A regional electricity grid operator needs a battery-powered heavy-lift hexacopter drone. Its line crews will use it to carry tools and pilot lines to pylons, and to inspect and map the routes between them. Crews of two drive to the site in a van, set up by hand on rough ground and fly in rain. They must be able to exchange a damaged rotor unit there and then. The ground crew must also be able to stop all rotors without relying on the autopilot.

It is bought by tender as a premium product. Reliability and repair over ten years count for more than the purchase price, though price is scored.

The maker is a small aircraft-equipment firm. It has machining, sheet-metal, printing, electronics and finishing shops, and suppliers for castings, mouldings, extrusions, rubber, forgings and springs. It does no composite lay-up; standard carbon parts can be bought.

| Need | Target or limit |
|---|---|
| Yearly volume | 150 |
| Payload, hung under the body | 15 kg, up to 250 mm tall |
| Mass with batteries, without payload | 19.9 kg |
| Total thrust at full payload | at least 1.5 times the weight |
| Hover with 15 kg, on 80 % of the charge | 20 min |
| One rotor stopped, full payload | controlled descent; heading may be lost |
| Supply, to suit the buyer's ground equipment | 44.4 V nominal |
| Span over turning propellers | 2.6 m |
| Largest piece when packed for the van | 850 x 800 x 750 mm |
| Level landing, full payload | 1.5 m/s, no permanent set |
| Landing on one skid, 5° tilt, full payload | 1 m/s, no permanent set |
| Weather protection | IP55 |
| Set-up and exchange of a rotor unit | no tools |

**Design reasoning**

**What it has to lift**

I start with weight, because everything follows from it. The target is 19.9 kg without payload. Four lithium-ion packs of 22.2 V and 30 Ah, two in series and two strings in parallel, give 44.4 V and 2.66 kWh, but weigh 10.3 kg. With no laminate available, most of the structure has to be metal and nylon, and I estimate 23.4 kg in all. So I size for 38.4 kg at take-off, or 377 N, and not for the weight I would like.

Each rotor gets 105 N at full thrust. Six give 630 N, 1.7 times the weight. If one rotor stops and I idle the opposite one, four give 420 N, which still exceeds 377 N.

**Propellers and motors**

The 2.6 m span would allow 833 mm propellers on a motor radius of 883 mm. They would cut hover power by about 11 %, but lengthen every arm by 93 mm and load the roots more. I try a stock 29 x 9.5 inch carbon propeller first, 740 mm across, on a radius of 790 mm. Neighbouring discs stay 50 mm apart and the tips reach 1160 mm.

In hover each rotor carries 63 N. The ideal induced power is 63 N x 7.7 m/s = 485 W. At an assumed 53 % from battery to air, six draw about 5.5 kW, or 124 A. 80 % of 60 Ah then lasts 23 minutes against the 20 required, so on that assumption the stock propeller is enough.

At 4000 rpm for full thrust, hover is near 3100 rpm. With a propeller efficiency of 0.65 the torque is 485 / 0.65 / 325 rad/s = 2.3 N m, and 3.8 N m at full thrust. A direct-drive outrunner with a 79 x 11 mm stator is rated at 2.2 N m and peaks at 4. The peak fits; the continuous rating is slightly short. So I make the stator 13 mm long, which gives 2.2 N m x 13 / 11 = 2.6 N m, and 4.7 at the peak. At 100 rpm/V that peak takes 49 A, within a 60 A controller; full thrust takes about 42 A. There is no reducer to wear.

Two 6901-2RS bearings, with a rubber seal on each side, carry the shaft. The lower outer ring is bonded under a rib in the base, so upward thrust presses it against metal. The upper one slides on a wave spring, which preloads both.

**Arms that come off**

The arms can fold or unplug. A folding root needs a latch without play for 105 N x 461 mm = 48 N m, and a harness that flexes at every set-up; exchanging an arm would still mean undoing wires. I choose a plug. Its spigot enters 35 mm, stepped from 35.5 to 34 mm, and a ribbed M45 x 1.5 collar draws it home by hand. Power and signal contacts sit inside.

The step keeps the O-ring off the key slot: the slot lies in the wider mouth, and the ring seals in the unbroken bore beyond. The key is on top for clockwise rotors and underneath for the others, so an arm stands upright only in a socket of its own hand.

The arm is a 40 x 1 mm tube in 6061-T6, roll-bent. At its root it sees 48 N m / 1165 mm³ = 41 MPa, before the small screw holes. Its pod is two halves in glass-filled nylon. At 900 pairs a year injection moulding is reasonable, and a split along the arm lets both halves leave the tool. Each motor sits on a 4 mm aluminium web, whose screws bear on steel limiters so that the nylon cannot creep under them.

**A cage inside a fairing**

The body could be a stressed shell or a fairing over a frame. In carbon I would stress the shell. In nylon, at 2.5 mm, the arm roots would sag and creep. So a metal cage joins arms, batteries, payload and legs, and the nylon keeps out rain and lets the radio aerials work from inside.

From each socket a 34 x 1 mm tube runs inward to a root bracket. At the side brackets full thrust makes 105 N x 690 mm = 72 N m, which the 160 mm post turns into about 450 N at its head. Two 3 mm rails, a front bulkhead and a rear deck tie the heads; a 6 mm floor frame in 7075-T6 ties the feet. The brackets combine an eye, a post and a stay, so I have them investment cast in A356, heat treated to T6, 900 a year.

The hull is rotationally moulded in PA6: one hollow piece from a tool that 150 a year can bear. Its inner skin forms freely, so nothing may locate there. Eight turned bushes set the floor frame's height from the moulded outside. Masts, tail fin and caps are printed in PA12, which needs no tools for such small numbers. The flat cage parts are laser-cut. The bulkhead is 5052-H32 because it has to bend.

**Landing**

I consider sprung struts, but their slides would need seals and service. Instead each leg is a leaf of 7075-T6 cut from plate, 22 mm wide and tapering from 13 to 9 mm deep. At the bridge's mouth it yields at 480 MPa x 552 mm³ / 255 mm = 1040 N, by my estimate after about 30 mm. Four legs then store 4 x 1040 N x 0.03 m / 2 = 62 J, less 11 J for the weight's own drop, which leaves 51 J. A landing at 1.5 m/s brings 38.4 x 1.5² / 2 = 43 J. Legs 18 mm wide would take only 39 J, and leave the rest to the skids' foam and the friction of the spreading feet.

Two extruded bridges hold the legs, and their lips carry four M5 holes for the payload. The bolt heads beside them are 320 mm above the ground, or about 285 mm with the legs at yield and the skids' foam squeezed.

**Current, signals and stopping**

The power board stands upright on the bulkhead, with all its sockets facing the battery bay. Each arm has its own 60 A fuse and two power transistors in series. A 12 AWG pair and a signal lead run inside root tube, coupling and arm. Full thrust takes 252 A for seconds, 126 A from each pack, against 125 A fuses and 150 A plugs. A fuse bears 1 % over for minutes, but I have yet to check its curve for uneven sharing between the strings. The autopilot hangs on dampers under the rear deck, away from the power board, though the battery leads rise about 15 mm in front of it. Three satellite receivers stand on masts.

A belly button or the control receiver's relay switches off all twelve transistors, each through its own optocoupler, past the autopilot. With one transistor to an arm, a single one that fails closed would leave its rotor running. The receiver gets its 5 V straight from the board, and from both converters, so that it outlives the loss of one, or of the autopilot. I let a broken stop lead leave the rotors running, because the opposite choice would drop the craft in flight.

So before every start, with the rotors still, the crew tries first the button and then the relay. Resistors hold the point between two transistors at half the supply only while both are off. That shows up a broken lead, and also a failed transistor that its sound partner would hide. The board reports all six points, and the autopilot refuses the start if one is wrong.

**Building and opening it**

The floor frame goes in through the hatch opening, then the landing gear is bolted up through the bushes. Brackets, rails, bulkhead and rear deck follow. Sockets and root tubes are bonded after these, in a jig on the six bores, so that their glue lines take up the scatter of hull and cage. Masts, wired arms, batteries, hatch and propellers complete it.

For service, four thumbscrews free the hatch. With packs, plugs and six screws out, bulkhead and rear deck slide into the bay and lift out with their electronics. The drive lifts out of its pod on a service loop.

**Check against the brief**

- Payload: to be tested. Thrust suffices, and 2.3 N m in hover is below the 2.6 N m that I calculate for the 13 mm stator, which leaves room for a heavier craft; it needs a hot-day endurance run.
- Height under the body: met on level ground, about 285 mm with the legs at yield, for a payload of 250 mm.
- Mass: missed. The estimate is 23.4 kg, 3.5 kg over, which is the price of building without laminate. I have no cheap cure, and a thicker cage will add to it, so I must ask the buyer whether the new figure is acceptable.
- Thrust: 1.7 at nominal voltage, against 1.5; to be tested on low packs, since 4000 rpm alone takes 40 V. Even 1.5 takes 38 V for the speed alone, so the drop in packs, leads and windings must be calculated first.
- Hover: 23 minutes calculated; to be tested.
- One rotor stopped: 420 N against 377 N. Each remaining rotor works above its continuous torque, at about 3.4 N m against 2.6, so control and heating are to be tested. How long the motors bear that, and so from what height the craft can descend, must be worked out before release.
- Supply: met, 44.4 V.
- Span: met, 2.32 m of the 2.6 m allowed.
- Packed size: met, within 850 x 800 x 750 mm. The body with its gear is 733 x 674 x 645 mm; an arm with its propeller turned across is about 550 x 740 mm.
- Level landing: to be tested. Up to yield the legs take about 51 J, against the 43 J of the landing, without counting on the skids' foam or the friction of the spreading feet. The 30 mm at yield is only my estimate; I still have to calculate it, and the cage's stress under the legs' 4160 N.
- One skid at 1 m/s: missed. I estimate that the rear deck, the bulkhead and the posts' feet yield locally. At 0.4 m/s they should not. The cage must be inspected after a hard landing. Those three parts must be thickened until they stay elastic at 1 m/s on these stiff legs; the sizes are still to be worked out, and will add mass.
- IP55: to be tested. The hull is sealed, drained and vented, but the motors are open and rely on varnish, potting and the rubber seals of their bearings.
- No tools: met for arms, hatch and batteries, as the propellers travel on their arms. Changing a propeller alone takes a hex key, and a crew needs a spare arm of each hand.
- Stopping without the autopilot: open. The belly button is out of safe reach while the rotors turn, so the radio relay is the way to stop them then. A rotor runs on only if both its transistors fail closed, and each pair is checked before every start. One converter alone bears receiver and stop loop with all the rest: 0.94 A + 0.1 A = 1.04 A of its 1.5 A. If the relay, its lead or the radio link fails after the check, the ground crew can't stop the rotors. So this need stays open until a second radio stop, with its own receiver, relay and lead, is added.
- Ten years' service: not shown. The fatigue life of arms, couplings and cage, the bearings' life and the packs' replacement interval are still to be settled.
- Price at 150 a year: not costed; it needs suppliers' quotes before the tender.

The model that follows doesn't have the thicker cage or the second radio stop yet. I can't release it before both are put right; the new mass then waits for the buyer's answer.

design.py (build123d, millimetres) builds the pieces and their assembly, and ends with product, the parts list, where each made piece names the folder of its shop programs. Its other words: bodies: what moves as one, the first standing still; joins: how the copies of a body hold; joints: a tree, each at 0 in the pose drawn; cables: drawn only; order: each copy with the way it comes from, and how far; show: about six seconds of the product at work; yearly: how many are made in a year; spec: the ratings, loads, sizes and flows of such a product; drives: what moves each axis; tools: tool points with their payload; balances: it walks, flies, swims or balances. Part 1 of 3:

FILE: design.py
"""Long-endurance hexacopter: nose to +x, left to +y, skids on z = 0."""

import functools
import math

from build123d import *


# ---------------------------------------------------------------- layout
MOTOR_CIRCLE = 790
ARMS = (30, 90, 150, 210, 270, 330)  # rotor 1 is front left and turns clockwise; the hands alternate
FULL_THRUST = 105  # newtons a rotor
BLADE_ANGLES = (119, 4, 64, 118, 6, 55)
ARM_Z, FLOOR_Z, MOTOR_Z = 502, 348, 581
SIDES = (1, -1)
DIAGONALS = (45, 135, 225, 315)
BOND = 0.1  # glue line
CLEAR = {3: 3.4, 4: 4.5, 5: 5.5}

# ---------------------------------------------------------------- hull and hatch
WALL = 2.5
STUB_D, STUB_ROOT, STUB_END, STUB_BLEND, STUB_BORE, STUB_BORE_L = 48, 180, 311, 8, 44, 42
# The hull's lines, nose to tail: x, ridge z, valley (y, z), shoulder (y, z), wing root above (y, z), wing edge (y, half thickness),
# wing root below (y, z), bilge (y, z), keel z, and how far the tail lobes reach aft.
LINES = [
    (366, 505, (2, 504.5), (3, 504), (4, 503.5), (4, 1), (4, 500.5), (3, 500), 499, 0),
    (366, 516, (8, 515), (15, 513), (18, 509), (19, 5), (18, 494), (12, 487), 485, 0),
    (341, 531, (16, 527), (38, 521), (46, 513), (48, 7), (46, 487), (28, 463), 455, 0),
    (300, 550, (26, 541), (70, 532), (82, 519), (85, 9), (82, 480), (44, 428), 412, 0),
    (252, 570, (34, 555), (101, 545), (115, 525), (118, 12), (115, 474), (58, 380), 364, 0),
    (202, 584, (40, 565), (123, 556), (137, 529), (156, 16), (134, 468), (74, 352), FLOOR_Z, 0),
    (145, 590, (44, 571), (137, 565), (150, 532), (190, 19), (146, 462), (102, FLOOR_Z), FLOOR_Z, 0),
    (85, 593, (46, 573), (142, 570), (155, 535), (226, 20), (150, 458), (118, FLOOR_Z), FLOOR_Z, 0),
    (38, 595, (46, 574), (144, 572), (156, 536), (264, 25), (151, 456), (121, FLOOR_Z), FLOOR_Z, 0),
    (2, 595, (46, 574), (144, 572), (156, 536), (280, 28), (151, 456), (121, FLOOR_Z), FLOOR_Z, 0),
    (-30, 594, (46, 573), (144, 571), (156, 536), (262, 25), (151, 456), (120, FLOOR_Z), FLOOR_Z, 0),
    (-46, 593, (46, 572), (144, 570), (155, 535), (192, 18), (150, 458), (119, FLOOR_Z), FLOOR_Z, 0),
    (-78, 590, (46, 568), (142, 568), (153, 533), (158, 15), (148, 462), (116, FLOOR_Z), FLOOR_Z, 0),
    (-135, 579, (46, 556), (131, 561), (145, 530), (146, 13), (141, 468), (102, FLOOR_Z), FLOOR_Z, 0),
    (-190, 567, (46, 541), (116, 552), (131, 526), (132, 12), (127, 474), (76, 362), FLOOR_Z, 0),
    (-235, 553, (44, 522), (98, 539), (113, 521), (114, 10), (109, 480), (62, 425), 410, 8),
    (-268, 538, (36, 514), (76, 526), (87, 515), (90, 9), (86, 487), (52, 468), 460, 14),
    (-293, 521, (18, 515), (36, 514), (42, 510), (44, 6), (42, 493), (28, 487), 485, 0),
    (-293, 505, (2, 504.5), (3, 504), (4, 503.5), (4, 1), (4, 500.5), (3, 500), 499, 0),
]
LOBE_SHARE = (0, 0, -0.3, 0.5, 0.9, 1, 1, 1, 1, 1, 1, 0.9, 0.5, 0.2, 0, 0)
KEEL = len(LOBE_SHARE) - 1
HATCH_GAP, HATCH_T = 2.6, 1.5
HATCH_EDGE = [(195, 0), (195, 34), (188, 66), (166, 99), (135, 115), (95, 121), (20, 122), (-60, 122), (-104, 113), (-130, 88), (-138, 48), (-139, 0)]
OPENING, OPENING_R = [(180, 43), (116, 108), (-87, 108), (-124, 51)], 22
GASKET_FROM, GASKET_TO, GASKET_T = 0.5, 5.5, 5
COAMING_T, COAMING_UP, COAMING_DOWN, COAMING_PLAY = 2.5, 1.7, 11, 0.15
THUMBSCREWS = [(x, side * y) for x, y in ((163, 84), (-120, 80)) for side in SIDES]
THUMB_D, THUMB_H, THUMB_NECK_D, THUMB_NECK_H = 14, 7, 8, 7
THUMB_WAIST, THUMB_THREAD, RETAINER_T, RIVET_NUT_HOLE, RIVET_NUT_THREAD = 9, 14, 0.8, 6.1, (-4, -12)
FITTING_X, FITTING_D, FITTINGS_Y = 150, 12, {"Stop button": 0, "Payload socket": 26, "Vent": -26}
VENT_BORE, VENT_MESH_AT = 8, -2  # the barometer breathes through this bore and the mesh in the vent's head
# Each radio has a dipole inside the chin and one inside the tail, clear of cage and gear: stations from and to, and side
ANTENNAS = {"Nose data": (2.2, 3.4, 1), "Tail data": (14.4, 15.7, 1), "Nose control": (2.5, 3.2, -1), "Tail control": (14.6, 15.4, -1)}
ANTENNA_W, ANTENNA_T, ANTENNA_GIRTH = 10, 0.8, 2
DRAIN_X, DRAIN_HOLE = -40, 6

# ---------------------------------------------------------------- masts
MAST_Y, MAST_FOOT_D, MAST_FOOT_Z, MAST_D, MAST_H, MAST_BLEND, MAST_SEAM = 250, 33, 533, 28, 68, 2.4, 0.8
WING_TOP, MAST_HOLE, MAST_BORE, MAST_SPIGOT, SKIN, SLIP = 530, 16, 11, 10, 1.6, 0.2
CAP_D, CAP_SKIRT, CAP_H, CAP_SCREW_Z, CAP_SCREWS = 85, 10, 23, 3, (30, 120, 210, 300)
DISH_T, DISH_RIM, RIM_T, PAD_R, PAD_D, PAD_H = 2, 10, 3.2, 19, 9, 1  # the receiver stands on four pads, so the dish drains into the stem
CAP_SEAL_D, CAP_SEAL_Z, CAP_GROOVE_W, CAP_GROOVE_DEPTH, CAP_LEAD_IN = 3, 7, 3.6, 1.8, 0.8  # a sponge cord above the screws, squeezed by a third
CAP_PILOT_D, CAP_PILOT_L, CAP_BOSS = 1.7, 8, 5  # the screw holes are blind
MAST_GROMMET_L, MAST_LEAD_D, WEEP_D = 5, 3, 2  # a grommet shuts each bore, and a weep hole above it drains aft
FIN_X = -222
FIN_ROWS = [(532, -224, 84, 40), (548, -224, 72, 30), (564, -227, 63, 24), (591, -240, 56, 21), (619, -254, 54, 20)]  # z, middle x, chord, thickness
TAIL_X, TAIL_Z, TAIL_LONG, TAIL_WIDE, TAIL_CORNER, TAIL_SKIRT = -263, 619, 106, (80, 62), 27, 10
TAIL_CROWN = [(TAIL_SKIRT, 1), (14, 0.97), (18.5, 0.87), (22.5, 0.68), (25.2, 0.38), (26, 0.1)]  # height, share of the skirt's outline
TAIL_SCREWS = (-26, 22)
RECEIVER_D, RECEIVER_H = 50, 13

# ---------------------------------------------------------------- arm coupling
SPIGOT_D, SPIGOT_L, SPIGOT_PLAY = 34, 35, 0.04
LAND_D, LAND_L, MOUTH_L = 35.5, 13, 14  # spigot and bore are stepped: the key slot lies in the wider mouth, where the O-ring touches nothing
THREAD_D, THREAD_PITCH = 45, 1.5
SOCKET_D, SOCKET_IN, SOCKET_OUT, SOCKET_FLANGE = STUB_BORE - 0.6, 41, 18, 3
RIB_D, RIB_AT, RIB_T, ROOT_SEAT_D, ROOT_SEAT_L = 26, -23, 3, 37.5, 34
STUB_SCREW_AT, ARM_SCREW_AT = -15, 22
PLUG_FLANGE_D, PLUG_FLANGE_T, PLUG_TAIL, PLUG_BORE, PLUG_TAIL_BORE = 43, 3, 36, 28, 30
SEAL_AT, SEAL_GROOVE_D, SEAL_GROOVE_W, SEAL_LEAD_IN = -20, 31.7, 2.1, 2
KEY_D, KEY_HOLE, KEY_L, KEY_FOOT, KEY_AT, KEY_SLOT_W, KEY_SLOT_L, KEY_FLARE = 3, 2.98, 8, 12.3, -9.5, 3.1, 12, 1.2  # the key enters 11 before home, the pins 7
KEY_TURNS = (0, 180)  # the key lies on top for clockwise rotors and underneath for the others, so an arm stands upright only in a socket of its hand
NOSE_D, PIN_L, RECEPTACLE_FLANGE, INSERT_L, LUG_W, LUG_TO = 24, 7, 1.8, 29, 4, 14.5
POWER_X, SIGNAL_X = -2, 7  # the contacts lie off centre, and mate one way only
CORD, LOCK_RING_D, LOCK_RING_AT, LOCK_BORE, LOCK_BORE_L = 1.5, 42.9, 5, 45.4, 3  # an O-ring behind the thread brakes the collar
LOCK_SHOULDER, LOCK_GROOVE_W = 1, 2.3  # a shoulder keeps that ring past the collar's lead-in; its groove is also the thread's relief
COLLAR_D, COLLAR_L, COLLAR_LIP, COLLAR_RIBS, FLUTE_D, FLUTE_DEPTH = 52, 22, 4.5, 18, 4, 1
JOINT, SOCKET_THREAD_FROM = STUB_END + SOCKET_OUT, SOCKET_FLANGE + LOCK_SHOULDER + LOCK_GROOVE_W

# ---------------------------------------------------------------- arm and pod
ARM_D, ARM_WALL = 40, 1
ARM_START, ARM_LEVEL, ARM_BEND_R, ARM_RISE, ARM_END = JOINT + PLUG_FLANGE_T, 63, 830, 21.5, 29
POD_WALL, POD_BLEND, POD_SPIGOT = 2, 5, 30  # the pod is bonded from two halves
POD_OUTSIDE = [(46.7, 30), (50.5, 19), (52.5, 2), (52.2, -14), (50.2, -26.5), (44.5, -33.4), (36, -35), (0, -36.2)]  # radius, height above the motor's seat
POD_LAP, POD_DRAFT, DRAIN_D, ACCESS_D = 2, 0.6, 4, 6.5
POD_VENT_D, POD_VENTS = 13, [(way * 9, y) for way in SIDES for y in (10, 26)]  # the bell draws air in here, over the controller's fins
RIVET_D, RIVET_HOLE, RIVET_AT, RIVET_TURN = 3.2, 3.3, -12, 35  # a rivet under the arm clocks and locks each pod half
BRACKET_R, BRACKET_W, BRACKET_H, BRACKET_T = 36, 13, 13, 3.8
LIMITER_D, LIMITER_L, LIMITER_FLANGE_D, LIMITER_FLANGE_T = 5, 4, 8, 0.8
WEB_T, WEB_D, WEB_SPOKE, WEB_HOLE = 4, 52, 11, 12
ESC_SIZE, ESC_FINS, ESC_EAR, ESC_EAR_T, ESC_GAP = (32, 58, 24), 12, 35, 2, 3
ESC_PLUG, ESC_PLUG_Y, ESC_PLUG_Z, ESC_SOCKET_L = (8, 22, 9), -8, -21, 5
LOOP_R, LOOP_Z = 44.5, {0: -19, 1: -22.4, -1: -26.5}  # the service loop: its radius, and the height of each pole
LEAD_PITCH, GROMMET_D = 6, 35.5
ARM_LEADS = ((4, "red", 1), (2.5, "white", 0), (4, "black", -1))  # diameter, colour, pole

# ---------------------------------------------------------------- motor, heights above its seat
BEARING_D, BEARING_OUT, BEARING_W, BEARING_RING = 12, 24, 6, 15.8  # 6901-2RS, with a rubber seal on each side
BEARINGS_AT = (3.5, 20)
RETAINED = 0.03  # room for retaining compound in the bonded seats
FLOATING, WAVE_H, WAVE_T = 0.01, 1.5, 0.3  # the upper outer ring slides in its seat, and a wave spring under it preloads both bearings
BASE_FOOT_D, BASE_D, BASE_FLOOR, BASE_HUB_D, BASE_RIB_D, BASE_SEAT_WALL = 46, 57, 7, 29, 21, 2
BASE_SCREW_R, BASE_VENT_R, BASE_VENT_D = 18, 19.5, 8
STATOR_ID, STATOR_D, STATOR_Z, STATOR_H, SLOTS, POLES = 54, 79, 9.5, 13, 36, 42
AIR_GAP, COIL_OVER = 0.5, 2.5
BELL_D, FLUX_ID, FLUX_Z, BELL_Z, BELL_RIM_H, BELL_RIM_ID, BELL_SPIGOT = 87, 84, 9, 28, 4, 80, 3
BELL_HUB_D, BELL_TOP, SPOKES, SPOKE_W, WINDOW_R = 32, 38, 6, 3.5, 3.2
SHAFT_HEAD_D, SHAFT_HEAD_H, SHAFT_PILOT = 15, 3, 6.5
SPACER_D, WASHER_T = 15, 2.5
BASE_H = BEARINGS_AT[1] + BEARING_W

# ---------------------------------------------------------------- propeller, a stock 29 x 9.5 inch carbon one
HUB_D, HUB_H, HUB_BORE, HUB_SCREW_R, PLATE_T = 35, 7, 10, 11.5, 3  # four M3 on a 23 mm circle, 10 mm bore
SHANK = [(HUB_D / 2 + 2, HUB_D + 3, HUB_H), (36, HUB_D, 5.4), (50, 22, 1.6)]  # the flat root runs out into the blade: radius, width, thickness
# radius, leading edge (y, z), trailing edge (y, z), thickness, camber, share of aerofoil in the section
BLADE = [
    (16, (16, 3.5), (-16, 3.5), 4.4, 0, 0),
    (24, (16.3, 3.5), (-16.3, 3.5), 4.4, 0, 0),
    (34, (16.6, 3.5), (-16.6, 3.5), 4.4, 0, 0),
    (46, (17, 3.7), (-18, 3), 4.4, 0.2, 0.15),
    (60, (17.4, 4.6), (-23, -1.5), 4.4, 1, 0.5),
    (76, (18, 5.6), (-33, -9.5), 4.4, 2.2, 0.85),
    (94, (20, 6.4), (-43, -16), 4.4, 3.2, 1),
    (114, (22, 6.8), (-49, -17.5), 4.3, 3.6, 1),
    (144, (24, 7), (-49, -14), 4.1, 3.6, 1),
    (204, (26, 8), (-39, -5.5), 3.5, 2.9, 1),
    (284, (26.5, 9.6), (-21, 2.8), 2.7, 1.9, 1),
    (338, (24, 10.7), (-9.5, 6.8), 2.1, 1.1, 1),
    (357, (19.5, 11), (-5.5, 8.1), 1.8, 0.8, 1),
    (366, (13, 10.6), (-3.5, 8.8), 1.6, 0.4, 1),
    (370, (6, 10), (-2.5, 9.1), 1.4, 0.1, 1),
]
TRAILING_EDGE = 0.8

# ---------------------------------------------------------------- landing gear
LEG_WIDE, LEG_DEEP, LEG_FOOT, LEG_EDGE_R, LEG_SPLAY = 22, 13, 9, 4, 4.7
LEG_START, LEG_LEVEL, LEG_BENDS = 14, 66, ((150, 32, 0), (325, 45, 10.4))  # radius and angle of each bend, and how far back and belly differ from that radius
GEAR_X, LEG_X, LEG_BOLTS, LEG_HOLE, LEG_GLUE = -8, 80, (22, 46), 5.2, 0.15
BRIDGE_L, BRIDGE_W, BRIDGE_H, BRIDGE_LIP, BRIDGE_LIP_T, PAYLOAD_Y = 144, 28, 24, 13, 6, 45  # four M5 for the payload
BUSH_D, BUSH_FLANGE_D, BUSH_FLANGE_T = 9, 13, 1
SKID_D, SKID_WALL, SKID_L, SKID_X, SLEEVE_D, SLEEVE_BORE, SLEEVE_L = 8, 2, 700, -17, 20, 7, 200
TEE_D, TEE_L, TEE_H, TEE_FLOOR, TEE_WALL, TEE_BLEND, FERRULE_D, FERRULE_L = 15, 36, 30, 8, 2.5, 4, 10, 15
BUSH_Z = FLOOR_Z - BOND - BUSH_FLANGE_T
LEG_Z, SKID_Z = BUSH_Z - BRIDGE_H / 2, SLEEVE_D / 2

# ---------------------------------------------------------------- inside the hull
# A metal cage joins arms, packs, payload and legs: six root brackets stand on the floor frame, and two rails, the front bulkhead and the rear deck tie their heads.
# It stands on bushes from the hull's moulded outside, and touches the free inner skin nowhere.
BAY_X, PACK, PACK_GAP, PAD_T, STRAP_W, STRAP_T, STRAPS_X = 10, (208, 90, 70), 3, 3, 25, 1, (-42, 44)
FRAME_Z, FRAME_T, FRAME_HALF_W, FRAME_RAIL, BAR_W, TIE_W, EAR_W = 357, 6, 91, 12, 16, 9, 12
SIDE_POST, POST_GAP, BUFFER_D, BUFFER_AT, BUFFER_L = 100, 13, 25, 52, 58  # the corner posts stand that far from the packs' ends, and stop them
POST_D, POST_HEAD_D, POST_PILOT_D, POST_PILOT_HOLE, POST_PILOT_L, HEAD_THREAD, HEAD_DRILLED = 9, 11, 6, 6.3, 3, 11, 14
GUSSET_W, GUSSET_T, GUSSET_KNEE, GUSSET_H = 13, 4, 20, 50  # two gussets brace the post's foot, where a landing on one skid bends it most
FOOT_W, FOOT_T, FOOT_SCREW, STAY_W, STAY_T, STAY_TO, STAY_BLEND = 11, 5, 11, 9, 5, 38, 15
ROOT_D, ROOT_WALL, ROOT_GLUE, ROOT_START, ROOT_EXIT, ROOT_EXIT_D, ROOT_GROMMET_BORE = 34, 1, 0.15, 7, 66, 22, 19  # an XT60 plug passes the grommet
EYE_D, EYE_BACK, EYE_FROM, EYE_TO, EYE_BLEND, KEEL_H, WEB_H = 40, 2.5, 5.5, 50, 3, 3, 14
RAIL_Z, DECK_T, RAIL_W, RAIL_GAP = ARM_Z + EYE_D / 2 + 1, 3, 22, 3
PILOT_X, PILOT_SIZE, PORT_PITCH, DAMPER_D, DAMPER_H, DAMPERS = -176, (94, 44, 24), 8, 10, 10, (41, 14)
RADIO_X, RADIO_Y, RADIO_SIZE = -150, 34, (44, 26, 13)
# The power board stands upright before a flanged bulkhead, which is screwed to the posts' heads and to the floor frame. All its sockets face the bay.
BULK_X, BULK_T, BULK_R, BULK_HALF_W, BULK_FLANGE, BULK_TIE_X, BEND_GAP = 158, 2, 2, 56, 18, 136, 3
BULK_SCREW, BULK_FOOT_W, BULK_WINDOWS = (131, 42), 20, ((438, 505, 48), (383, 423, 46))  # the screw's x and y; the windows' z from, to and half width
STANDOFF_L, STANDOFF_D, STANDOFF_HOLE = 8, 4.2, 4.2
# On the board, x runs down and z toward the nose. Its head is wider than the rest, which slides in between the front eyes.
BOARD_SIZE, BOARD_HEAD, BOARD_T, BOARD_R, BOARD_HOLES = (124, 112), (20, 126), 2, 2, [(-29, 0), (-29, 44), (53, 34)]
INLET_X, INLETS_Y, INLET_SIZE, INLET_PITCH, INLET_HOLE, INLET_DEPTH, INLET_PLUG_L = -52, (16, 48), (15, 30, 26), 15, 6, 12, 36  # QS8 size
OUTLET_X, OUTLETS_Y, OUTLET_SIZE, OUTLET_PITCH, OUTLET_HOLE, OUTLET_PLUG_L = 21, (8.5, 25.5, 42.5), (15.6, 8.2, 8), 7.2, 4.5, 16  # XT60
PORTS_X, PORTS_Y = -14, {"feed 1": 34, "payload": 17, "stop": 0, "kill": -17, "feed 2": -34}  # small latching sockets above the outlets
FRAME_TOP, DECK_Z = FRAME_Z + FRAME_T, RAIL_Z + 2 * DECK_T
PACK_Z, PACK_RISE = FRAME_TOP + PAD_T, PACK[2] + PAD_T
BOARD_X, BULK_TOP, PILOT_Z = BULK_X - BULK_T + STANDOFF_L, RAIL_Z + DECK_T + BULK_T, DECK_Z - DECK_T - DAMPER_H
BOARD_Z = BULK_TOP + 2 * BOND + INLET_SIZE[0] / 2 + INLET_X  # the battery sockets lie on the bulkhead's top flange and are bonded to it, so their pins bear no plug
ROOT_END = STUB_END + RIB_AT
LEG_TOPS = [GEAR_X + way * LEG_X for way in SIDES]
UP = (Align.CENTER, Align.CENTER, Align.MIN)
DOWN = (Align.CENTER, Align.CENTER, Align.MAX)


# ================================================================ shared features
def mix(a, b, share):
    return a + (b - a) * share


def polar(radius, angle):
    return radius * math.cos(math.radians(angle)), radius * math.sin(math.radians(angle))


def both_sides(half):
    return half + [(x, -y) for x, y in reversed(half) if y]


def turned(profile):
    """A solid of revolution about z from (radius, z) corners."""
    with BuildPart() as part:
        with BuildSketch(Plane.XZ):
            Polygon(*profile, align=None)
        revolve(axis=Axis.Z)
    return part.part


def tube(outside, inside, length, start=0):
    return turned([(inside / 2, start), (outside / 2, start), (outside / 2, start + length), (inside / 2, start + length)])


def radial(angle, radius, z):
    """A place on a round face about z, its own z pointing outward."""
    return Rot(0, 0, angle) * Pos(radius, 0, z) * Rot(0, 90, 0)


def on_arm(angle, radius):
    return radial(angle, radius, ARM_Z)


# ================================================================ hull surface
def station(row):
    """The control points round one station of the lines, from the ridge over the left side."""
    x, ridge, valley, shoulder, above, (edge, half), below, bilge, keel, lobe = row
    points = [
        (0, ridge), (0.3 * valley[0], mix(ridge, valley[1], 0.2)), valley,
        (mix(valley[0], shoulder[0], 0.7), mix(valley[1], shoulder[1], 0.7) + 0.02 * shoulder[0]), shoulder, above,
        (max(edge - 35, mix(above[0], edge, 0.6)), mix(above[1], ARM_Z + half, 0.6)),
        (edge, ARM_Z + 0.85 * half), (edge, ARM_Z), (edge, ARM_Z - 0.85 * half),
        (max(edge - 35, mix(below[0], edge, 0.6)), mix(below[1], ARM_Z - half, 0.6)), below,
        (mix(below[0], bilge[0], 0.72), mix(below[1], bilge[1], 0.75)), (0.94 * bilge[0], bilge[1]), (0.5 * bilge[0], keel), (0, keel),
    ]
    left = [(x - lobe * share, y, z) for (y, z), share in zip(points, LOBE_SHARE)]
    return left + [(x, -y, z) for x, y, z in left[-2:0:-1]]


@functools.cache
def control_net():
    net = [station(row) for row in LINES]
    beyond = lambda end, inner: [tuple(2 * a - b for a, b in zip(p, q)) for p, q in zip(end, inner)]
    return [beyond(net[0], net[1]), *net, beyond(net[-1], net[-2])]


def fair(u, v):
    """The faired hull at station u and girth v (0 on the ridge): a cubic B-spline of the lines."""
    weights = lambda t: ((1 - t) ** 3 / 6, (3 * t**3 - 6 * t**2 + 4) / 6, (-3 * t**3 + 3 * t**2 + 3 * t + 1) / 6, t**3 / 6)
    net, i, j = control_net(), max(0, min(int(u), len(LINES) - 2)), math.floor(v)
    terms = [(a * b, net[i + m][(j + n - 1) % (2 * KEEL)]) for m, a in enumerate(weights(u - i)) for n, b in enumerate(weights(v - j))]
    return Vector(*(sum(w * p[k] for w, p in terms) for k in range(3)))


def outward(u, v):
    return (fair(u, v + 0.01) - fair(u, v - 0.01)).cross(fair(u + 0.01, v) - fair(u - 0.01, v)).normalized()


def hull_point(u, v, above):
    return fair(u, v) + outward(u, v) * above if above else fair(u, v)


def on_top(x, y):
    """The place on the hull's top over (x, y), its z along the outward normal."""
    u, v = 9.0, 0.0
    for _ in range(200):
        point = fair(u, v)
        u, v = u + (point.X - x) / 90, v - (point.Y - y) / 70
    return Plane(fair(u, v), z_dir=outward(u, v)).location


def hull_loft(depth):
    """All that lies inside the faired surface, or inside a surface at that depth under it."""
    last, girth, sections = len(LINES) - 1, [KEEL + k / 2 for k in range(4 * KEEL)], []
    for u in (k / 2 for k in range(2 * last + 1)):
        inset = {0: -depth, last: depth}.get(u)
        points = [hull_point(u, v, -depth) if inset is None else fair(u, v) + Vector(inset, 0, 0) for v in girth]
        sections.append(Wire([Edge.make_spline(points, periodic=True, parameters=list(range(len(points) + 1)))]))
    return Solid.make_loft(sections)


@functools.cache
def hull_body(depth=0):
    """The same with the six stubs."""
    with BuildPart() as body:
        add(hull_loft(depth))
        with Locations(*[on_arm(angle, STUB_ROOT) for angle in ARMS]):
            Cylinder(STUB_D / 2 - depth, STUB_END - STUB_ROOT, align=UP)
        roots = [e for e in body.edges().filter_by(GeomType.BSPLINE) if 100 < e.length < 250 and abs(e.center().Y) > 50]
        fillet(roots, STUB_BLEND + depth)
    return body.part.solid()


@functools.cache
def top_layer(low, high):
    """The layer between two heights over the hull's top, round the hatch."""
    sections = []
    for u in (4.5 + k / 2 for k in range(20)):
        rows = [[hull_point(u, k / 2, above) for k in range(-9, 10)] for above in (low, high)]
        curves = [Edge.make_spline(row, parameters=list(range(len(row)))) for row in rows]
        sections.append(Wire([curves[0], Edge.make_line(rows[0][-1], rows[1][-1]), curves[1], Edge.make_line(rows[1][0], rows[0][0])]))
    return Solid.make_loft(sections)


def opening_outline(grow=0):
    with BuildSketch() as outline:
        Polygon(*both_sides(OPENING), align=None)
        fillet(outline.vertices(), OPENING_R)
        if grow:
            offset(amount=grow)
    return outline.sketch


def hatch_outline():
    with BuildSketch() as outline:
        with BuildLine():
            Spline(*both_sides(HATCH_EDGE), periodic=True)
        make_face()
    return outline.sketch


def stub_screw_places():
    return [on_arm(angle, STUB_END) * radial(turn, STUB_D / 2, STUB_SCREW_AT) for angle in ARMS for turn in DIAGONALS]


def leg_bolt_places():
    return [(x, side * y) for x in LEG_TOPS for side in SIDES for y in LEG_BOLTS]


def hull_holes():
    """Place on the outer face and diameter of each drilled hole."""
    below = lambda x, y: Pos(x, y, FLOOR_Z) * Rot(180, 0, 0)
    return [
        *[(place, CLEAR[3]) for place in stub_screw_places()],
        *[(on_top(x, y), RIVET_NUT_HOLE) for x, y in THUMBSCREWS],
        *[(Pos(0, side * MAST_Y, WING_TOP), MAST_HOLE) for side in SIDES],
        (Pos(on_top(FIN_X, 0).position), MAST_HOLE),
        *[(below(x, y), BUSH_D + BOND) for x, y in leg_bolt_places()],
        (below(DRAIN_X, 0), DRAIN_HOLE),
        *[(below(FITTING_X, y), FITTING_D + 0.3) for y in FITTINGS_Y.values()],
    ]


# ================================================================ body
def make_hull():
    is_stub_end = lambda f: f.geom_type == GeomType.PLANE and abs(math.hypot(f.center().X, f.center().Y) - STUB_END) < 0.01
    skins = [f for depth in (0, WALL) for f in hull_body(depth).faces() if not is_stub_end(f)]
    rims = [on_arm(angle, STUB_END) * (Circle(STUB_D / 2) - Circle(STUB_D / 2 - WALL)).face() for angle in ARMS]
    with BuildPart() as hull:
        add(Solid(Shell(skins + rims)))
        with BuildSketch(Plane.XY.offset(ARM_Z + 30)):
            add(opening_outline())
        extrude(amount=80, mode=Mode.SUBTRACT)
        with Locations(*[on_arm(angle, STUB_END) for angle in ARMS]):
            add(turned([(0, 1), (STUB_BORE / 2, 1), (STUB_BORE / 2, -STUB_BORE_L), (0, -STUB_BORE_L - 0.3 * STUB_BORE)]), mode=Mode.SUBTRACT)
        add([Solid.make_cylinder(d / 2, 16, Plane(place).offset(-10)) for place, d in hull_holes()], mode=Mode.SUBTRACT)
    return hull.part


def make_hatch():
    with BuildPart() as hatch:
        with BuildSketch(Plane.XY.offset(ARM_Z)):
            add(hatch_outline())
        extrude(amount=120)
        add(top_layer(HATCH_GAP, HATCH_GAP + HATCH_T), mode=Mode.INTERSECT)
        with Locations(*[on_top(x, y) for x, y in THUMBSCREWS]):
            Cylinder(CLEAR[4] / 2, 12, mode=Mode.SUBTRACT)
    return hatch.part


def make_gasket():
    """At its free size, in the middle of the gap that squeezes it."""
    with BuildPart() as gasket:
        with BuildSketch(Plane.XY.offset(ARM_Z)):
            add(opening_outline(GASKET_TO))
            add(opening_outline(GASKET_FROM), mode=Mode.SUBTRACT)
        extrude(amount=120)
        add(top_layer((HATCH_GAP - GASKET_T) / 2, (HATCH_GAP + GASKET_T) / 2), mode=Mode.INTERSECT)
    return gasket.part


def make_coaming():
    """Lines the opening, stiffens its edge and stands up inside the gasket."""
    with BuildPart() as coaming:
        with BuildSketch(Plane.XY.offset(ARM_Z)):
            add(opening_outline(-COAMING_PLAY))
            add(opening_outline(-COAMING_PLAY - COAMING_T), mode=Mode.SUBTRACT)
        extrude(amount=120)
        add(top_layer(-COAMING_DOWN, COAMING_UP), mode=Mode.INTERSECT)
    return coaming.part


def thumbscrew_profile():
    """A retaining washer slides on the long waist, so the screw stays with the hatch."""
    head, neck, top = THUMB_D / 2, THUMB_NECK_D / 2, THUMB_NECK_H + THUMB_H
    return [
        (0, top), (head - 1, top), (head, top - 1), (head, THUMB_NECK_H), (neck, THUMB_NECK_H), (neck, 0),
        (1.5, 0), (1.5, -THUMB_WAIST), (2, -THUMB_WAIST), (2, 0.5 - THUMB_THREAD), (1.5, -THUMB_THREAD), (0, -THUMB_THREAD),
    ]


def make_thumbscrew():
    return turned(thumbscrew_profile())


def cap_screw_places():
    return [radial(angle, CAP_D / 2, CAP_SCREW_Z) for angle in CAP_SCREWS]


def mast_place(side):
    return Rot(0, 0, 90 - 90 * side) * Pos(0, MAST_Y, MAST_FOOT_Z + MAST_H)


def cap_outline(inset=0):
    with BuildSketch() as outline:
        Circle(CAP_D / 2 - inset)
    return outline.sketch


def dish(outline, screws):
    """The receiver's tray under a cap of that outline: a rim with the seal's groove, blind screw bosses and four pads."""
    rim = SKIN + SLIP
    with BuildPart() as tray:
        extrude(outline(rim), amount=DISH_RIM, dir=(0, 0, 1))
        chamfer(tray.edges().group_by(Axis.Z)[-1], 0.4)
        extrude(Pos(0, 0, DISH_T) * outline(rim + RIM_T), amount=DISH_RIM, dir=(0, 0, 1), mode=Mode.SUBTRACT)
        with BuildSketch(Plane.XY.offset(CAP_SEAL_Z)):
            add(outline())
            add(outline(rim + CAP_GROOVE_DEPTH), mode=Mode.SUBTRACT)
        extrude(amount=CAP_GROOVE_W / 2, both=True, mode=Mode.SUBTRACT)
        with Locations(*screws):
            with Locations((0, 0, 0.5 - rim - RIM_T)):
                Box(CAP_BOSS, CAP_BOSS, CAP_BOSS, align=DOWN)
            Cylinder(CAP_PILOT_D / 2, CAP_PILOT_L, align=DOWN, mode=Mode.SUBTRACT)
        with PolarLocations(PAD_R, 4, 45):
            Cylinder(PAD_D / 2, DISH_T + PAD_H, align=UP)
    return tray.part


def cap_seal(outline):
    path = (Pos(0, 0, CAP_SEAL_Z) * outline(SKIN + SLIP + CAP_GROOVE_DEPTH - CAP_SEAL_D / 2)).face().outer_wire()
    with BuildPart() as seal:
        with BuildSketch(Plane(path @ 0, z_dir=path % 0)):
            Circle(CAP_SEAL_D / 2)
        sweep(path=path)
    return seal.part


def make_mast_seal():
    return cap_seal(cap_outline)


def make_tail_seal():
    return cap_seal(tail_outline)


MAST_FLOOR = DISH_T - MAST_H


def mast(side):
    """Foot, stem and dish, saddled on the wing, with a seam round the stem's foot; the origin is under the dish."""
    foot, stem, spigot, end = MAST_FOOT_D / 2, MAST_D / 2, MAST_HOLE / 2 - SLIP, -MAST_H - MAST_SPIGOT
    saddle, tray = mast_place(side).inverse() * Pos(0, 0, BOND) * hull_body(), dish(cap_outline, cap_screw_places())
    with BuildPart() as part:
        add(turned([(MAST_BORE / 2, -MAST_H), (foot - MAST_SEAM, -MAST_H), (foot, -MAST_H - MAST_SEAM), (foot, -MAST_H - 15), (MAST_BORE / 2, -MAST_H - 15)]))
        add(saddle, mode=Mode.SUBTRACT)
        add(turned([
            (MAST_BORE / 2, end), (spigot - 0.5, end), (spigot, end + 0.5), (spigot, -MAST_H), (stem - MAST_SEAM, -MAST_H),
            (stem - MAST_SEAM, MAST_SEAM - MAST_H), (stem, MAST_SEAM - MAST_H), (stem, 0), (MAST_BORE / 2, 0),
        ]))
        add(tray)
        with BuildSketch(Plane.XZ):
            with Locations((stem, 0)):
                Rectangle(MAST_BLEND, MAST_BLEND, align=(Align.MIN, Align.MAX))
            with Locations((stem + MAST_BLEND, -MAST_BLEND)):
                Circle(MAST_BLEND, mode=Mode.SUBTRACT)
        revolve(axis=Axis.Z)
        with Locations((0, 0, MAST_FLOOR)):
            Cylinder(stem - SKIN, MAST_H, align=UP, mode=Mode.SUBTRACT)
        with Locations(radial(90 + 90 * side, stem, MAST_FLOOR + WEEP_D / 2 + 0.1)):
            Cylinder(WEEP_D / 2, 4 * SKIN, mode=Mode.SUBTRACT)
    return part.part


def make_left_mast():
    return mast(1)


def make_right_mast():
    return mast(-1)


def make_mast_cap():
    with BuildPart() as cap:
        for inset, mode in ((0, Mode.ADD), (SKIN, Mode.SUBTRACT)):
            radius, top = CAP_D / 2 - inset, CAP_H - inset
            with BuildSketch(Plane.XZ):
                with BuildLine():
                    Polyline((0, top), (0, 0), (radius, 0), (radius, CAP_SKIRT))
                    Bezier((radius, CAP_SKIRT), (radius, top - 2), (0.75 * radius, top), (0, top))
                make_face()
            revolve(axis=Axis.Z, mode=mode)
        chamfer(cap.faces().sort_by(Axis.Z)[0].inner_wires()[0].edges(), CAP_LEAD_IN)
        with Locations(*cap_screw_places()):
            Cylinder(1.2, 8, mode=Mode.SUBTRACT)
    return cap.part


def tail_outline(inset=0):
    with BuildSketch() as outline:
        Polygon(*both_sides([(TAIL_LONG / 2, TAIL_WIDE[1] / 2), (-TAIL_LONG / 2, TAIL_WIDE[0] / 2)]), align=None)
        fillet(outline.vertices(), TAIL_CORNER)
        if inset:
            offset(amount=-inset)
    return outline.sketch


def tail_screw_places():
    taper = (TAIL_WIDE[0] - TAIL_WIDE[1]) / 2 / TAIL_LONG
    return [Plane((x, side * (sum(TAIL_WIDE) / 4 - taper * x), CAP_SCREW_Z), x_dir=(0, 0, 1), z_dir=(taper, side, 0)).location for side in SIDES for x in TAIL_SCREWS]


def make_fin():
    """The raked tail mast with its dish, saddled on the ridge."""
    ridge, tray, (floor, middle, chord, _) = on_top(FIN_X, 0).position.Z, dish(tail_outline, tail_screw_places()), FIN_ROWS[2]
    section = lambda z, x, chord, thick, inset: Pos(x, 0, z) * Ellipse(chord / 2 - inset, thick / 2 - inset).face()
    outside, inside = [section(*row, 0) for row in FIN_ROWS], [section(*row, SKIN + 0.4) for row in FIN_ROWS[2:]]
    saddle = Pos(0, 0, BOND) * hull_body()
    with BuildPart() as fin:
        loft(outside)
        add(saddle, mode=Mode.SUBTRACT)
        with Locations((FIN_X, 0, ridge - 8)):
            Cylinder(MAST_HOLE / 2 - SLIP, 14, align=UP)
        add(Pos(TAIL_X, 0, TAIL_Z) * tray)
        loft(inside, mode=Mode.SUBTRACT)
        extrude(inside[-1], amount=DISH_T, mode=Mode.SUBTRACT)
        with Locations(Pos(middle - chord / 2, 0, floor + WEEP_D / 2 + 0.1) * Rot(0, 90, 0)):
            Cylinder(WEEP_D / 2, 6 * SKIN, mode=Mode.SUBTRACT)
        with Locations((FIN_X, 0, ridge)):
            Cylinder(MAST_BORE / 2, 30, mode=Mode.SUBTRACT)
    return fin.part


def make_tail_cap():
    with BuildPart() as cap:
        for inset, mode in ((0, Mode.ADD), (SKIN, Mode.SUBTRACT)):
            outline = tail_outline(inset).face()
            extrude(outline, amount=TAIL_SKIRT, dir=(0, 0, 1), mode=mode)
            loft([Pos(0, 0, z - inset * (1 - share**4)) * outline.transform_geometry(Matrix([[share, 0, 0, 0], [0, share, 0, 0], [0, 0, 1, 0]])) for z, share in TAIL_CROWN], mode=mode)
        chamfer(cap.faces().sort_by(Axis.Z)[0].inner_wires()[0].edges(), CAP_LEAD_IN)
        with Locations(*tail_screw_places()):
            Cylinder(1.2, 8, mode=Mode.SUBTRACT)
    return cap.part


# ================================================================ frame inside the hull
def post_radius(angle):
    way = round(math.cos(math.radians(angle)), 6)
    return (BAY_X + math.copysign(PACK[0] / 2 + POST_GAP, way)) / way if way else SIDE_POST


def post_place(angle):
    """On the floor frame under a root bracket's post, x along the arm."""
    return Rot(0, 0, angle) * Pos(post_radius(angle), 0, FRAME_TOP)


def post_at(angle):
    return polar(post_radius(angle), angle)


def foot_screw_places():
    return [tuple((post_place(angle) * Pos(0, side * FOOT_SCREW)).position)[:2] for angle in ARMS for side in SIDES]


def bulkhead_screw_places():
    return [(BULK_SCREW[0], side * BULK_SCREW[1]) for side in SIDES]


def bush_profile():
    top = FRAME_Z - BUSH_Z
    return [(CLEAR[4] / 2, top), (BUSH_D / 2 - 0.4, top), (BUSH_D / 2, top - 0.4), (BUSH_D / 2, BUSH_FLANGE_T), (BUSH_FLANGE_D / 2, BUSH_FLANGE_T), (BUSH_FLANGE_D / 2, 0), (CLEAR[4] / 2, 0)]


def make_floor_bush():
    return turned(bush_profile())


def floor_outline():
    """Two side rails, a bar over each leg bridge, a tie between the front feet and one between the side feet, and an ear for each foot of brackets and bulkhead."""
    (front_x, front_y), (rear_x, rear_y), inner = post_at(ARMS[0]), post_at(ARMS[2]), FRAME_HALF_W - FRAME_RAIL
    nose, tail, (front_bar, rear_bar) = front_x + TIE_W / 2, LEG_TOPS[1] - BAR_W / 2, LEG_TOPS
    windows = [(front_bar + BAR_W / 2, nose - TIE_W - 6, inner - 8), (TIE_W / 2, front_bar - BAR_W / 2, inner), (rear_bar + BAR_W / 2, -TIE_W / 2, inner)]
    with BuildSketch() as outline:
        Polygon(*both_sides([
            (nose - 6, front_y - 24), (nose, front_y - 12), (front_x - 8, FRAME_HALF_W - 3), (front_x - 20, FRAME_HALF_W), (FOOT_SCREW + 15, FRAME_HALF_W), (FOOT_SCREW, SIDE_POST),
            (-FOOT_SCREW, SIDE_POST), (-FOOT_SCREW - 15, FRAME_HALF_W), (rear_bar + 6, FRAME_HALF_W), (rear_x, rear_y + 8), (rear_x - 4, rear_y - 12), (tail, rear_y - 28),
        ]), align=None)
        with Locations(*[Pos(*post_at(angle)) * Rot(0, 0, angle + 90) for angle in ARMS]):
            SlotCenterToCenter(2 * FOOT_SCREW, EAR_W)
        with Locations(*[(x - EAR_W / 2, y) for x, y in bulkhead_screw_places()]):
            RectangleRounded(2 * EAR_W, BULK_FOOT_W - 4, 4)
        for start, end, half in windows:
            with Locations(((start + end) / 2, 0)):
                RectangleRounded(end - start, 2 * half, 10, mode=Mode.SUBTRACT)
    return outline.sketch


def make_floor_frame():
    with BuildPart() as frame:
        extrude(floor_outline(), amount=FRAME_T, dir=(0, 0, -1))
        with Locations(*[post_at(angle) for angle in ARMS]):
            Hole(POST_PILOT_HOLE / 2)
        with Locations(*leg_bolt_places(), *foot_screw_places(), *bulkhead_screw_places()):
            Hole(2)
    return frame.part


def make_pad():
    with BuildPart() as pad:
        with BuildSketch():
            with Locations((BAY_X, 0)):
                RectangleRounded(PACK[0], 2 * FRAME_HALF_W - 2, 24)
                RectangleRounded(PACK[0] - 2 * BAR_W - 8, 2 * (FRAME_HALF_W - FRAME_RAIL) - 8, 10, mode=Mode.SUBTRACT)
            with Locations((0, 0), (LEG_TOPS[0], 0)):
                Rectangle(BAR_W, 2 * FRAME_HALF_W - 4)
        extrude(amount=PAD_T)
    return pad.part


def make_pack_pad():
    """Lies between two stacked packs: it grips the upper one and leaves them room to swell."""
    with BuildPart() as pad:
        with BuildSketch():
            RectangleRounded(PACK[0] - 12, PACK[1] - 12, 6)
        extrude(amount=PAD_T)
    return pad.part


EYE_Z, POST_H = ARM_Z - FRAME_TOP, RAIL_Z - FRAME_TOP


def on_eye(start):
    return Pos(start, 0, EYE_Z) * Rot(0, 90, 0)

def eye_bore():
    bore = ROOT_D / 2 + ROOT_GLUE
    return on_eye(0) * turned([(0, EYE_FROM), (bore, EYE_FROM), (bore, EYE_TO - 1.5), (bore + 0.8, EYE_TO), (0, EYE_TO)])


def bracket_casting():
    """The eye holds a root tube; post and stay turn its moment into a push on the rails and a pull on the floor frame. The eye's closed end is blended into the post, and a keel spreads the stay's pull along it."""
    under, eye, head = EYE_Z - EYE_D / 2, EYE_D / 2, POST_HEAD_D / 2
    with BuildPart() as cup:
        with BuildSketch(Plane.YZ.offset(EYE_BACK)) as ring, Locations((0, EYE_Z)):
            Circle(eye)
            Rectangle(STAY_T, eye + KEEL_H, align=(Align.CENTER, Align.MAX))
            fillet(ring.vertices().filter_by(lambda v: abs(v.X) < STAY_T and v.Y > under - 1), EYE_BLEND)
        extrude(amount=EYE_TO - EYE_BACK)
    with BuildPart() as casting:
        add(turned([
            (0, -POST_PILOT_L), (POST_PILOT_D / 2 - 0.5, -POST_PILOT_L), (POST_PILOT_D / 2, 0.5 - POST_PILOT_L), (POST_PILOT_D / 2, 0), (POST_D / 2, 0),
            (POST_D / 2, under - WEB_H - 14), (head, under - WEB_H - 6), (head, under), (0, under),
        ]))
        with BuildSketch(Plane.XY.offset(under - 1)) as column:
            Circle(head)
            with Locations((EYE_BACK + 0.3, 0)):
                Rectangle(EYE_FROM - 1, eye, align=(Align.MIN, Align.CENTER))
            fillet([v for v in column.vertices() if v.X < EYE_FROM and 0 < abs(v.Y) < head], EYE_BLEND)
        extrude(amount=POST_H - under + 1)
        add(cup.part)
        with BuildSketch(Plane.XZ) as web:
            Polygon((0, FOOT_T), (FOOT_W / 2, FOOT_T), (STAY_TO, under - KEEL_H), (EYE_TO, under - KEEL_H), (EYE_TO, under), (0, under), align=None)
            Polygon((POST_D / 2 - 1, 3 * STAY_W), (STAY_TO - STAY_W - 6, under - WEB_H), (POST_D / 2 - 1, under - WEB_H), align=None, mode=Mode.SUBTRACT)
            fillet(web.face().inner_wires()[0].vertices(), EYE_BLEND)
            fillet(web.vertices().filter_by(lambda v: abs(v.X - STAY_TO) < 0.01), STAY_BLEND)
        extrude(amount=STAY_T / 2, both=True)
        with BuildSketch(Plane.YZ):
            Polygon((0, 0), (GUSSET_W / 2, 0), (GUSSET_W / 2, GUSSET_KNEE), (POST_D / 2 - 0.5, GUSSET_H), (0, GUSSET_H), align=None)
            mirror(about=Plane.YZ)
        extrude(amount=GUSSET_T / 2, both=True)
        with BuildSketch():
            SlotCenterToCenter(2 * FOOT_SCREW, FOOT_W, rotation=90)
        extrude(amount=FOOT_T)
        add(eye_bore(), mode=Mode.SUBTRACT)
    return casting.part


def make_root_bracket():
    casting = bracket_casting()
    with BuildPart() as bracket:
        add(casting)
        with GridLocations(1, 2 * FOOT_SCREW, 1, 2):
            Cylinder(CLEAR[4] / 2, FOOT_T, align=UP, mode=Mode.SUBTRACT)
        with Locations((0, 0, POST_H)):
            Cylinder(2.5, HEAD_THREAD, align=DOWN, mode=Mode.SUBTRACT)
            Cylinder(2.1, HEAD_DRILLED, align=DOWN, mode=Mode.SUBTRACT)
    return bracket.part


def root_length(angle):
    return ROOT_END - post_radius(angle) - ROOT_START


def root_tube(angle):
    """The leads leave by its side, where bending strains it least."""
    with BuildPart() as root:
        add(tube(ROOT_D, ROOT_D - 2 * ROOT_WALL, root_length(angle)))
        with Locations(radial(0, 0, ROOT_EXIT)):
            Cylinder(ROOT_EXIT_D / 2, ROOT_D, align=UP, mode=Mode.SUBTRACT)
    return root.part


def make_front_root_tube():
    return root_tube(ARMS[0])


def make_side_root_tube():
    return root_tube(ARMS[1])


def make_rear_root_tube():
    return root_tube(ARMS[2])


def make_rail():
    """Ties the heads of three posts round the packs; the right one is the left one turned over."""
    (front_x, front_y), (rear_x, rear_y) = post_at(ARMS[0]), post_at(ARMS[2])
    front, rear, inner = BAY_X + PACK[0] / 2 + RAIL_GAP, BAY_X - PACK[0] / 2 - RAIL_GAP, PACK[1] + PACK_GAP / 2 + RAIL_GAP - 1
    outer, nose, tail = inner + RAIL_W, 2 * front_x - front + 2, 2 * rear_x - rear - 2
    with BuildPart() as rail:
        with BuildSketch():
            Polygon(
                (front, inner), (front, front_y - 9), (nose, front_y - 9), (nose, outer - 16), (nose - 16, outer),
                (tail + 16, outer), (tail, outer - 16), (tail, rear_y - 9), (rear, rear_y - 9), (rear, inner), align=None,
            )
            fillet(vertices(), 6)
        extrude(amount=DECK_T / 2, both=True)
        with Locations(*[post_at(angle) for angle in ARMS[:3]]):
            Hole(CLEAR[5] / 2)
    return rail.part


def damper_places():
    return [(PILOT_X + way * DAMPERS[0], side * DAMPERS[1]) for way in SIDES for side in SIDES]


def make_rear_deck():
    """Ties the two rear posts. With their two screws out, it slides into the empty bay and lifts out with all that it carries."""
    with BuildPart() as plate:
        with BuildSketch():
            Polygon(*both_sides([(-120, 46), (-98, 53), (-98, 71), (-122, 71), (-142, 46), (-170, 46), (-186, 21), (-223, 21)]), align=None)
            fillet(vertices(), 4)
            with Locations((PILOT_X, 0)):
                RectangleRounded(66, 26, 5, mode=Mode.SUBTRACT)
        extrude(amount=DECK_T, dir=(0, 0, -1))
        with Locations(post_at(ARMS[2]), post_at(-ARMS[2])):
            Hole(CLEAR[5] / 2)
        with Locations(*damper_places()):
            Hole(1.5)
    return plate.part


BOARD = Pos(BOARD_X, 0, BOARD_Z) * Rot(0, 90, 0)
BEND = BULK_T + BULK_R
BEND_X, BEND_Y, BEND_LOW, BEND_HIGH = BULK_X - BEND, BULK_HALF_W - BEND, FRAME_TOP + BEND, BULK_TOP - BEND  # where the bulkhead's bends begin


def board_holes():
    return [(x, side * y) for x, y in BOARD_HOLES for side in SIDES if y or side > 0]


def bulkhead_web():
    """As (y, z). The upper window shows the outlets and ports; their leads go forward through the lower one."""
    inner = BEND_Y - BULK_FOOT_W
    with BuildSketch() as web:
        Polygon(*[(-y, z) for z, y in both_sides([(BEND_LOW, BEND_Y), (BEND_HIGH, BEND_Y)])], align=None)
        for low, high, half in BULK_WINDOWS:
            with Locations((0, (low + high) / 2)):
                RectangleRounded(2 * half, high - low, 6, mode=Mode.SUBTRACT)
        with Locations((0, BEND_LOW)):
            Rectangle(2 * inner, 2 * (BULK_WINDOWS[-1][0] - BEND_LOW), mode=Mode.SUBTRACT)
        fillet([v for v in web.vertices() if abs(abs(v.X) - inner) < 0.01 and v.Y > BEND_LOW + 1], 4)
        with Locations(*[(y, BOARD_Z - x) for x, y in board_holes()]):
            Circle(STANDOFF_HOLE / 2, mode=Mode.SUBTRACT)
    return web.sketch


def bulkhead_tie():
    """The top flange, as (x, y): it ties the two front posts."""
    x, y = post_at(ARMS[0])
    with BuildSketch() as tie:
        Polygon(*both_sides([(BULK_TIE_X, y - 25), (x - 9, y - 7), (x - 9, y + 9), (x + 9, y + 9), (BEND_X - 3, BEND_Y), (BEND_X, BEND_Y)]), align=None)
        fillet([v for v in tie.vertices() if v.X < BEND_X - 1], 4)
        with Locations((x, y), (x, -y)):
            Circle(CLEAR[5] / 2, mode=Mode.SUBTRACT)
    return tie.sketch


def bulkhead_feet():
    """As (x, y)."""
    with BuildSketch() as feet:
        with Locations(*[(BEND_X, side * (BEND_Y - BULK_FOOT_W / 2)) for side in SIDES]):
            Rectangle(BEND_X - BULK_SCREW[0] + 7, BULK_FOOT_W, align=(Align.MAX, Align.CENTER))
        fillet(feet.vertices().group_by(Axis.X)[0], 4)
        with Locations(*bulkhead_screw_places()):
            Circle(CLEAR[4] / 2, mode=Mode.SUBTRACT)
    return feet.sketch


def bulkhead_flange():
    """A side flange, as (x, z)."""
    with BuildSketch() as flange:
        with Locations((BEND_X, (BEND_LOW + BEND_HIGH) / 2)):
            Rectangle(BULK_FLANGE - BEND, BEND_HIGH - BEND_LOW - 2 * BEND_GAP, align=(Align.MAX, Align.CENTER))
        fillet(flange.vertices().group_by(Axis.X)[0], 4)
    return flange.sketch


def make_front_deck():
    """The bulkhead: one sheet, its five flanges bent aft. With four screws out and its plugs pulled, it slides into the empty bay and lifts out with the board."""
    upright, middle = BEND_HIGH - BEND_LOW - 2 * BEND_GAP, (BEND_LOW + BEND_HIGH) / 2
    bends = [((0, BEND_HIGH), (0, 0, 1), 2 * BEND_Y)]
    bends += [bend for side in SIDES for bend in (((side * BEND_Y, middle), (0, side, 0), upright), ((side * (BEND_Y - BULK_FOOT_W / 2), BEND_LOW), (0, 0, -1), BULK_FOOT_W))]
    with BuildPart() as bulkhead:
        extrude(Plane.YZ.offset(BULK_X) * bulkhead_web(), amount=BULK_T, dir=(-1, 0, 0))
        extrude(Pos(0, 0, BULK_TOP) * bulkhead_tie(), amount=BULK_T, dir=(0, 0, -1))
        extrude(Pos(0, 0, FRAME_TOP) * bulkhead_feet(), amount=BULK_T, dir=(0, 0, 1))
        for side in SIDES:
            extrude(Plane.XZ.offset(side * BULK_HALF_W) * bulkhead_flange(), amount=BULK_T, dir=(0, side, 0))
        for (y, z), way, length in bends:
            with BuildSketch(Plane((BEND_X, y, z), x_dir=(1, 0, 0), z_dir=Vector(1, 0, 0).cross(Vector(way)))):
                Circle(BEND)
                Circle(BULK_R, mode=Mode.SUBTRACT)
                Rectangle(BEND, BEND, align=Align.MIN, mode=Mode.INTERSECT)
            extrude(amount=length / 2, both=True)
    return bulkhead.part


def inlet_ys():
    return [side * y for side in SIDES for y in INLETS_Y]


def outlet_ys():
    return [side * y for side in SIDES for y in OUTLETS_Y]


def board_outline():
    (long, wide), (head, across) = BOARD_SIZE, BOARD_HEAD
    with BuildSketch() as outline:
        Polygon(*both_sides([(long / 2, wide / 2), (head - long / 2, wide / 2), (head - long / 2, across / 2), (-long / 2, across / 2)]), align=None)
        fillet(outline.vertices(), BOARD_R)
    return outline.sketch


def make_board():
    with BuildPart() as board:
        with BuildSketch():
            add(board_outline())
            with Locations(*board_holes()):
                Circle(1.6, mode=Mode.SUBTRACT)
            with Locations(*[(INLET_X, y) for y in inlet_ys()]), GridLocations(1, INLET_PITCH, 1, 2):
                Circle(INLET_HOLE / 2, mode=Mode.SUBTRACT)
            with Locations(*[(OUTLET_X, y) for y in outlet_ys()]), GridLocations(OUTLET_PITCH, 1, 2, 1):
                Circle(OUTLET_HOLE / 2, mode=Mode.SUBTRACT)
        extrude(amount=BOARD_T)
    return board.part


# ================================================================ arm coupling
def socket_profile():
    body, thread, seat, bore, mouth, step = SOCKET_D / 2, THREAD_D / 2, ROOT_D / 2 + BOND, SPIGOT_D / 2, LAND_D / 2, SOCKET_OUT - MOUTH_L
    shoulder, relief, end = SOCKET_FLANGE + LOCK_SHOULDER, SOCKET_THREAD_FROM, RIB_AT - ROOT_SEAT_L
    return [
        (mouth + 0.5, SOCKET_OUT), (thread - 1, SOCKET_OUT), (thread, SOCKET_OUT - 1), (thread, relief), (LOCK_RING_D / 2, relief), (LOCK_RING_D / 2, shoulder),
        (thread, shoulder), (thread, SOCKET_FLANGE), (STUB_D / 2, SOCKET_FLANGE), (STUB_D / 2, 0), (body, 0), (body, 1 - SOCKET_IN), (ROOT_SEAT_D / 2, -2 - SOCKET_IN), (ROOT_SEAT_D / 2, end),
        (seat + 0.5, end), (seat, end + 0.5), (seat, RIB_AT), (RIB_D / 2, RIB_AT), (RIB_D / 2, RIB_AT + RIB_T), (bore, RIB_AT + RIB_T),
        (bore, step - SEAL_LEAD_IN), (mouth, step), (mouth, SOCKET_OUT - 1),
    ]


def make_socket():
    with BuildPart() as socket:
        add(turned(socket_profile()))
        with Locations(*[radial(turn, SPIGOT_D / 2 - 1, STUB_SCREW_AT) for turn in DIAGONALS]):
            Cylinder(1.5, 8, align=UP, mode=Mode.SUBTRACT)
        with BuildSketch(Plane.YZ):
            with Locations((0, SOCKET_OUT)):
                Rectangle(KEY_SLOT_W, 2 * KEY_SLOT_L)
                RegularPolygon(KEY_SLOT_W / 2 + KEY_FLARE, 4)
        extrude(amount=-THREAD_D, mode=Mode.SUBTRACT)
        with Locations((0, 0, RIB_AT)):
            Box(LUG_TO, LUG_W, RIB_T, align=(Align.MIN, Align.CENTER, Align.MIN), mode=Mode.SUBTRACT)
    return socket.part


def plug_profile():
    spigot, land, groove, tail = (SPIGOT_D - SPIGOT_PLAY) / 2, (LAND_D - SPIGOT_PLAY) / 2, SEAL_GROOVE_D / 2, ARM_D / 2 - ARM_WALL - BOND
    low, high, end = SEAL_AT - SEAL_GROOVE_W / 2, SEAL_AT + SEAL_GROOVE_W / 2, PLUG_FLANGE_T + PLUG_TAIL
    return [
        (PLUG_TAIL_BORE / 2, end), (tail - 0.8, end), (tail, end - 0.8), (tail, PLUG_FLANGE_T), (PLUG_FLANGE_D / 2, PLUG_FLANGE_T), (PLUG_FLANGE_D / 2, 0),
        (land, 0), (land, -LAND_L), (spigot, spigot - land - LAND_L), (spigot, high), (groove, high), (groove, low), (spigot, low), (spigot, 0.8 - SPIGOT_L), (spigot - 0.8, -SPIGOT_L),
        (PLUG_BORE / 2 + 0.5, -SPIGOT_L), (PLUG_BORE / 2, 0.5 - SPIGOT_L), (PLUG_BORE / 2, PLUG_FLANGE_T), (PLUG_TAIL_BORE / 2, PLUG_FLANGE_T + 1),
    ]


def make_plug():
    with BuildPart() as plug:
        add(turned(plug_profile()))
        with Locations(*[radial(turn, PLUG_BORE / 2, ARM_SCREW_AT) for turn in DIAGONALS]):
            Cylinder(1.5, 8, align=UP, mode=Mode.SUBTRACT)
        with Locations(radial(180, PLUG_BORE / 2 - 1, KEY_AT)):
            Cylinder(KEY_HOLE / 2, 6, align=UP, mode=Mode.SUBTRACT)
    return plug.part


def collar_profile():
    """The origin is on the lip's face that bears on the plug."""
    outside, start, lip = COLLAR_D / 2, COLLAR_LIP - COLLAR_L, ARM_D / 2 + 0.2
    relief = -PLUG_FLANGE_T - 1
    return [
        (lip, COLLAR_LIP), (outside - 2.5, COLLAR_LIP), (outside, COLLAR_LIP - 3), (outside, start + 0.5), (outside - 0.5, start),
        (LOCK_BORE / 2 + 0.4, start), (LOCK_BORE / 2, start + 0.8), (LOCK_BORE / 2, start + LOCK_BORE_L), (THREAD_D / 2, start + LOCK_BORE_L),
        (THREAD_D / 2, relief), (THREAD_D / 2 + 0.2, relief), (THREAD_D / 2 + 0.2, 0), (lip, 0),
    ]


FLUTE_START = COLLAR_LIP - COLLAR_L + 4


def make_collar():
    with BuildPart() as collar:
        add(turned(collar_profile()))
        with PolarLocations(COLLAR_D / 2 - FLUTE_DEPTH + FLUTE_D / 2, COLLAR_RIBS):
            with Locations((0, 0, FLUTE_START)):
                Cylinder(FLUTE_D / 2, COLLAR_L, align=UP, mode=Mode.SUBTRACT)
    return collar.part
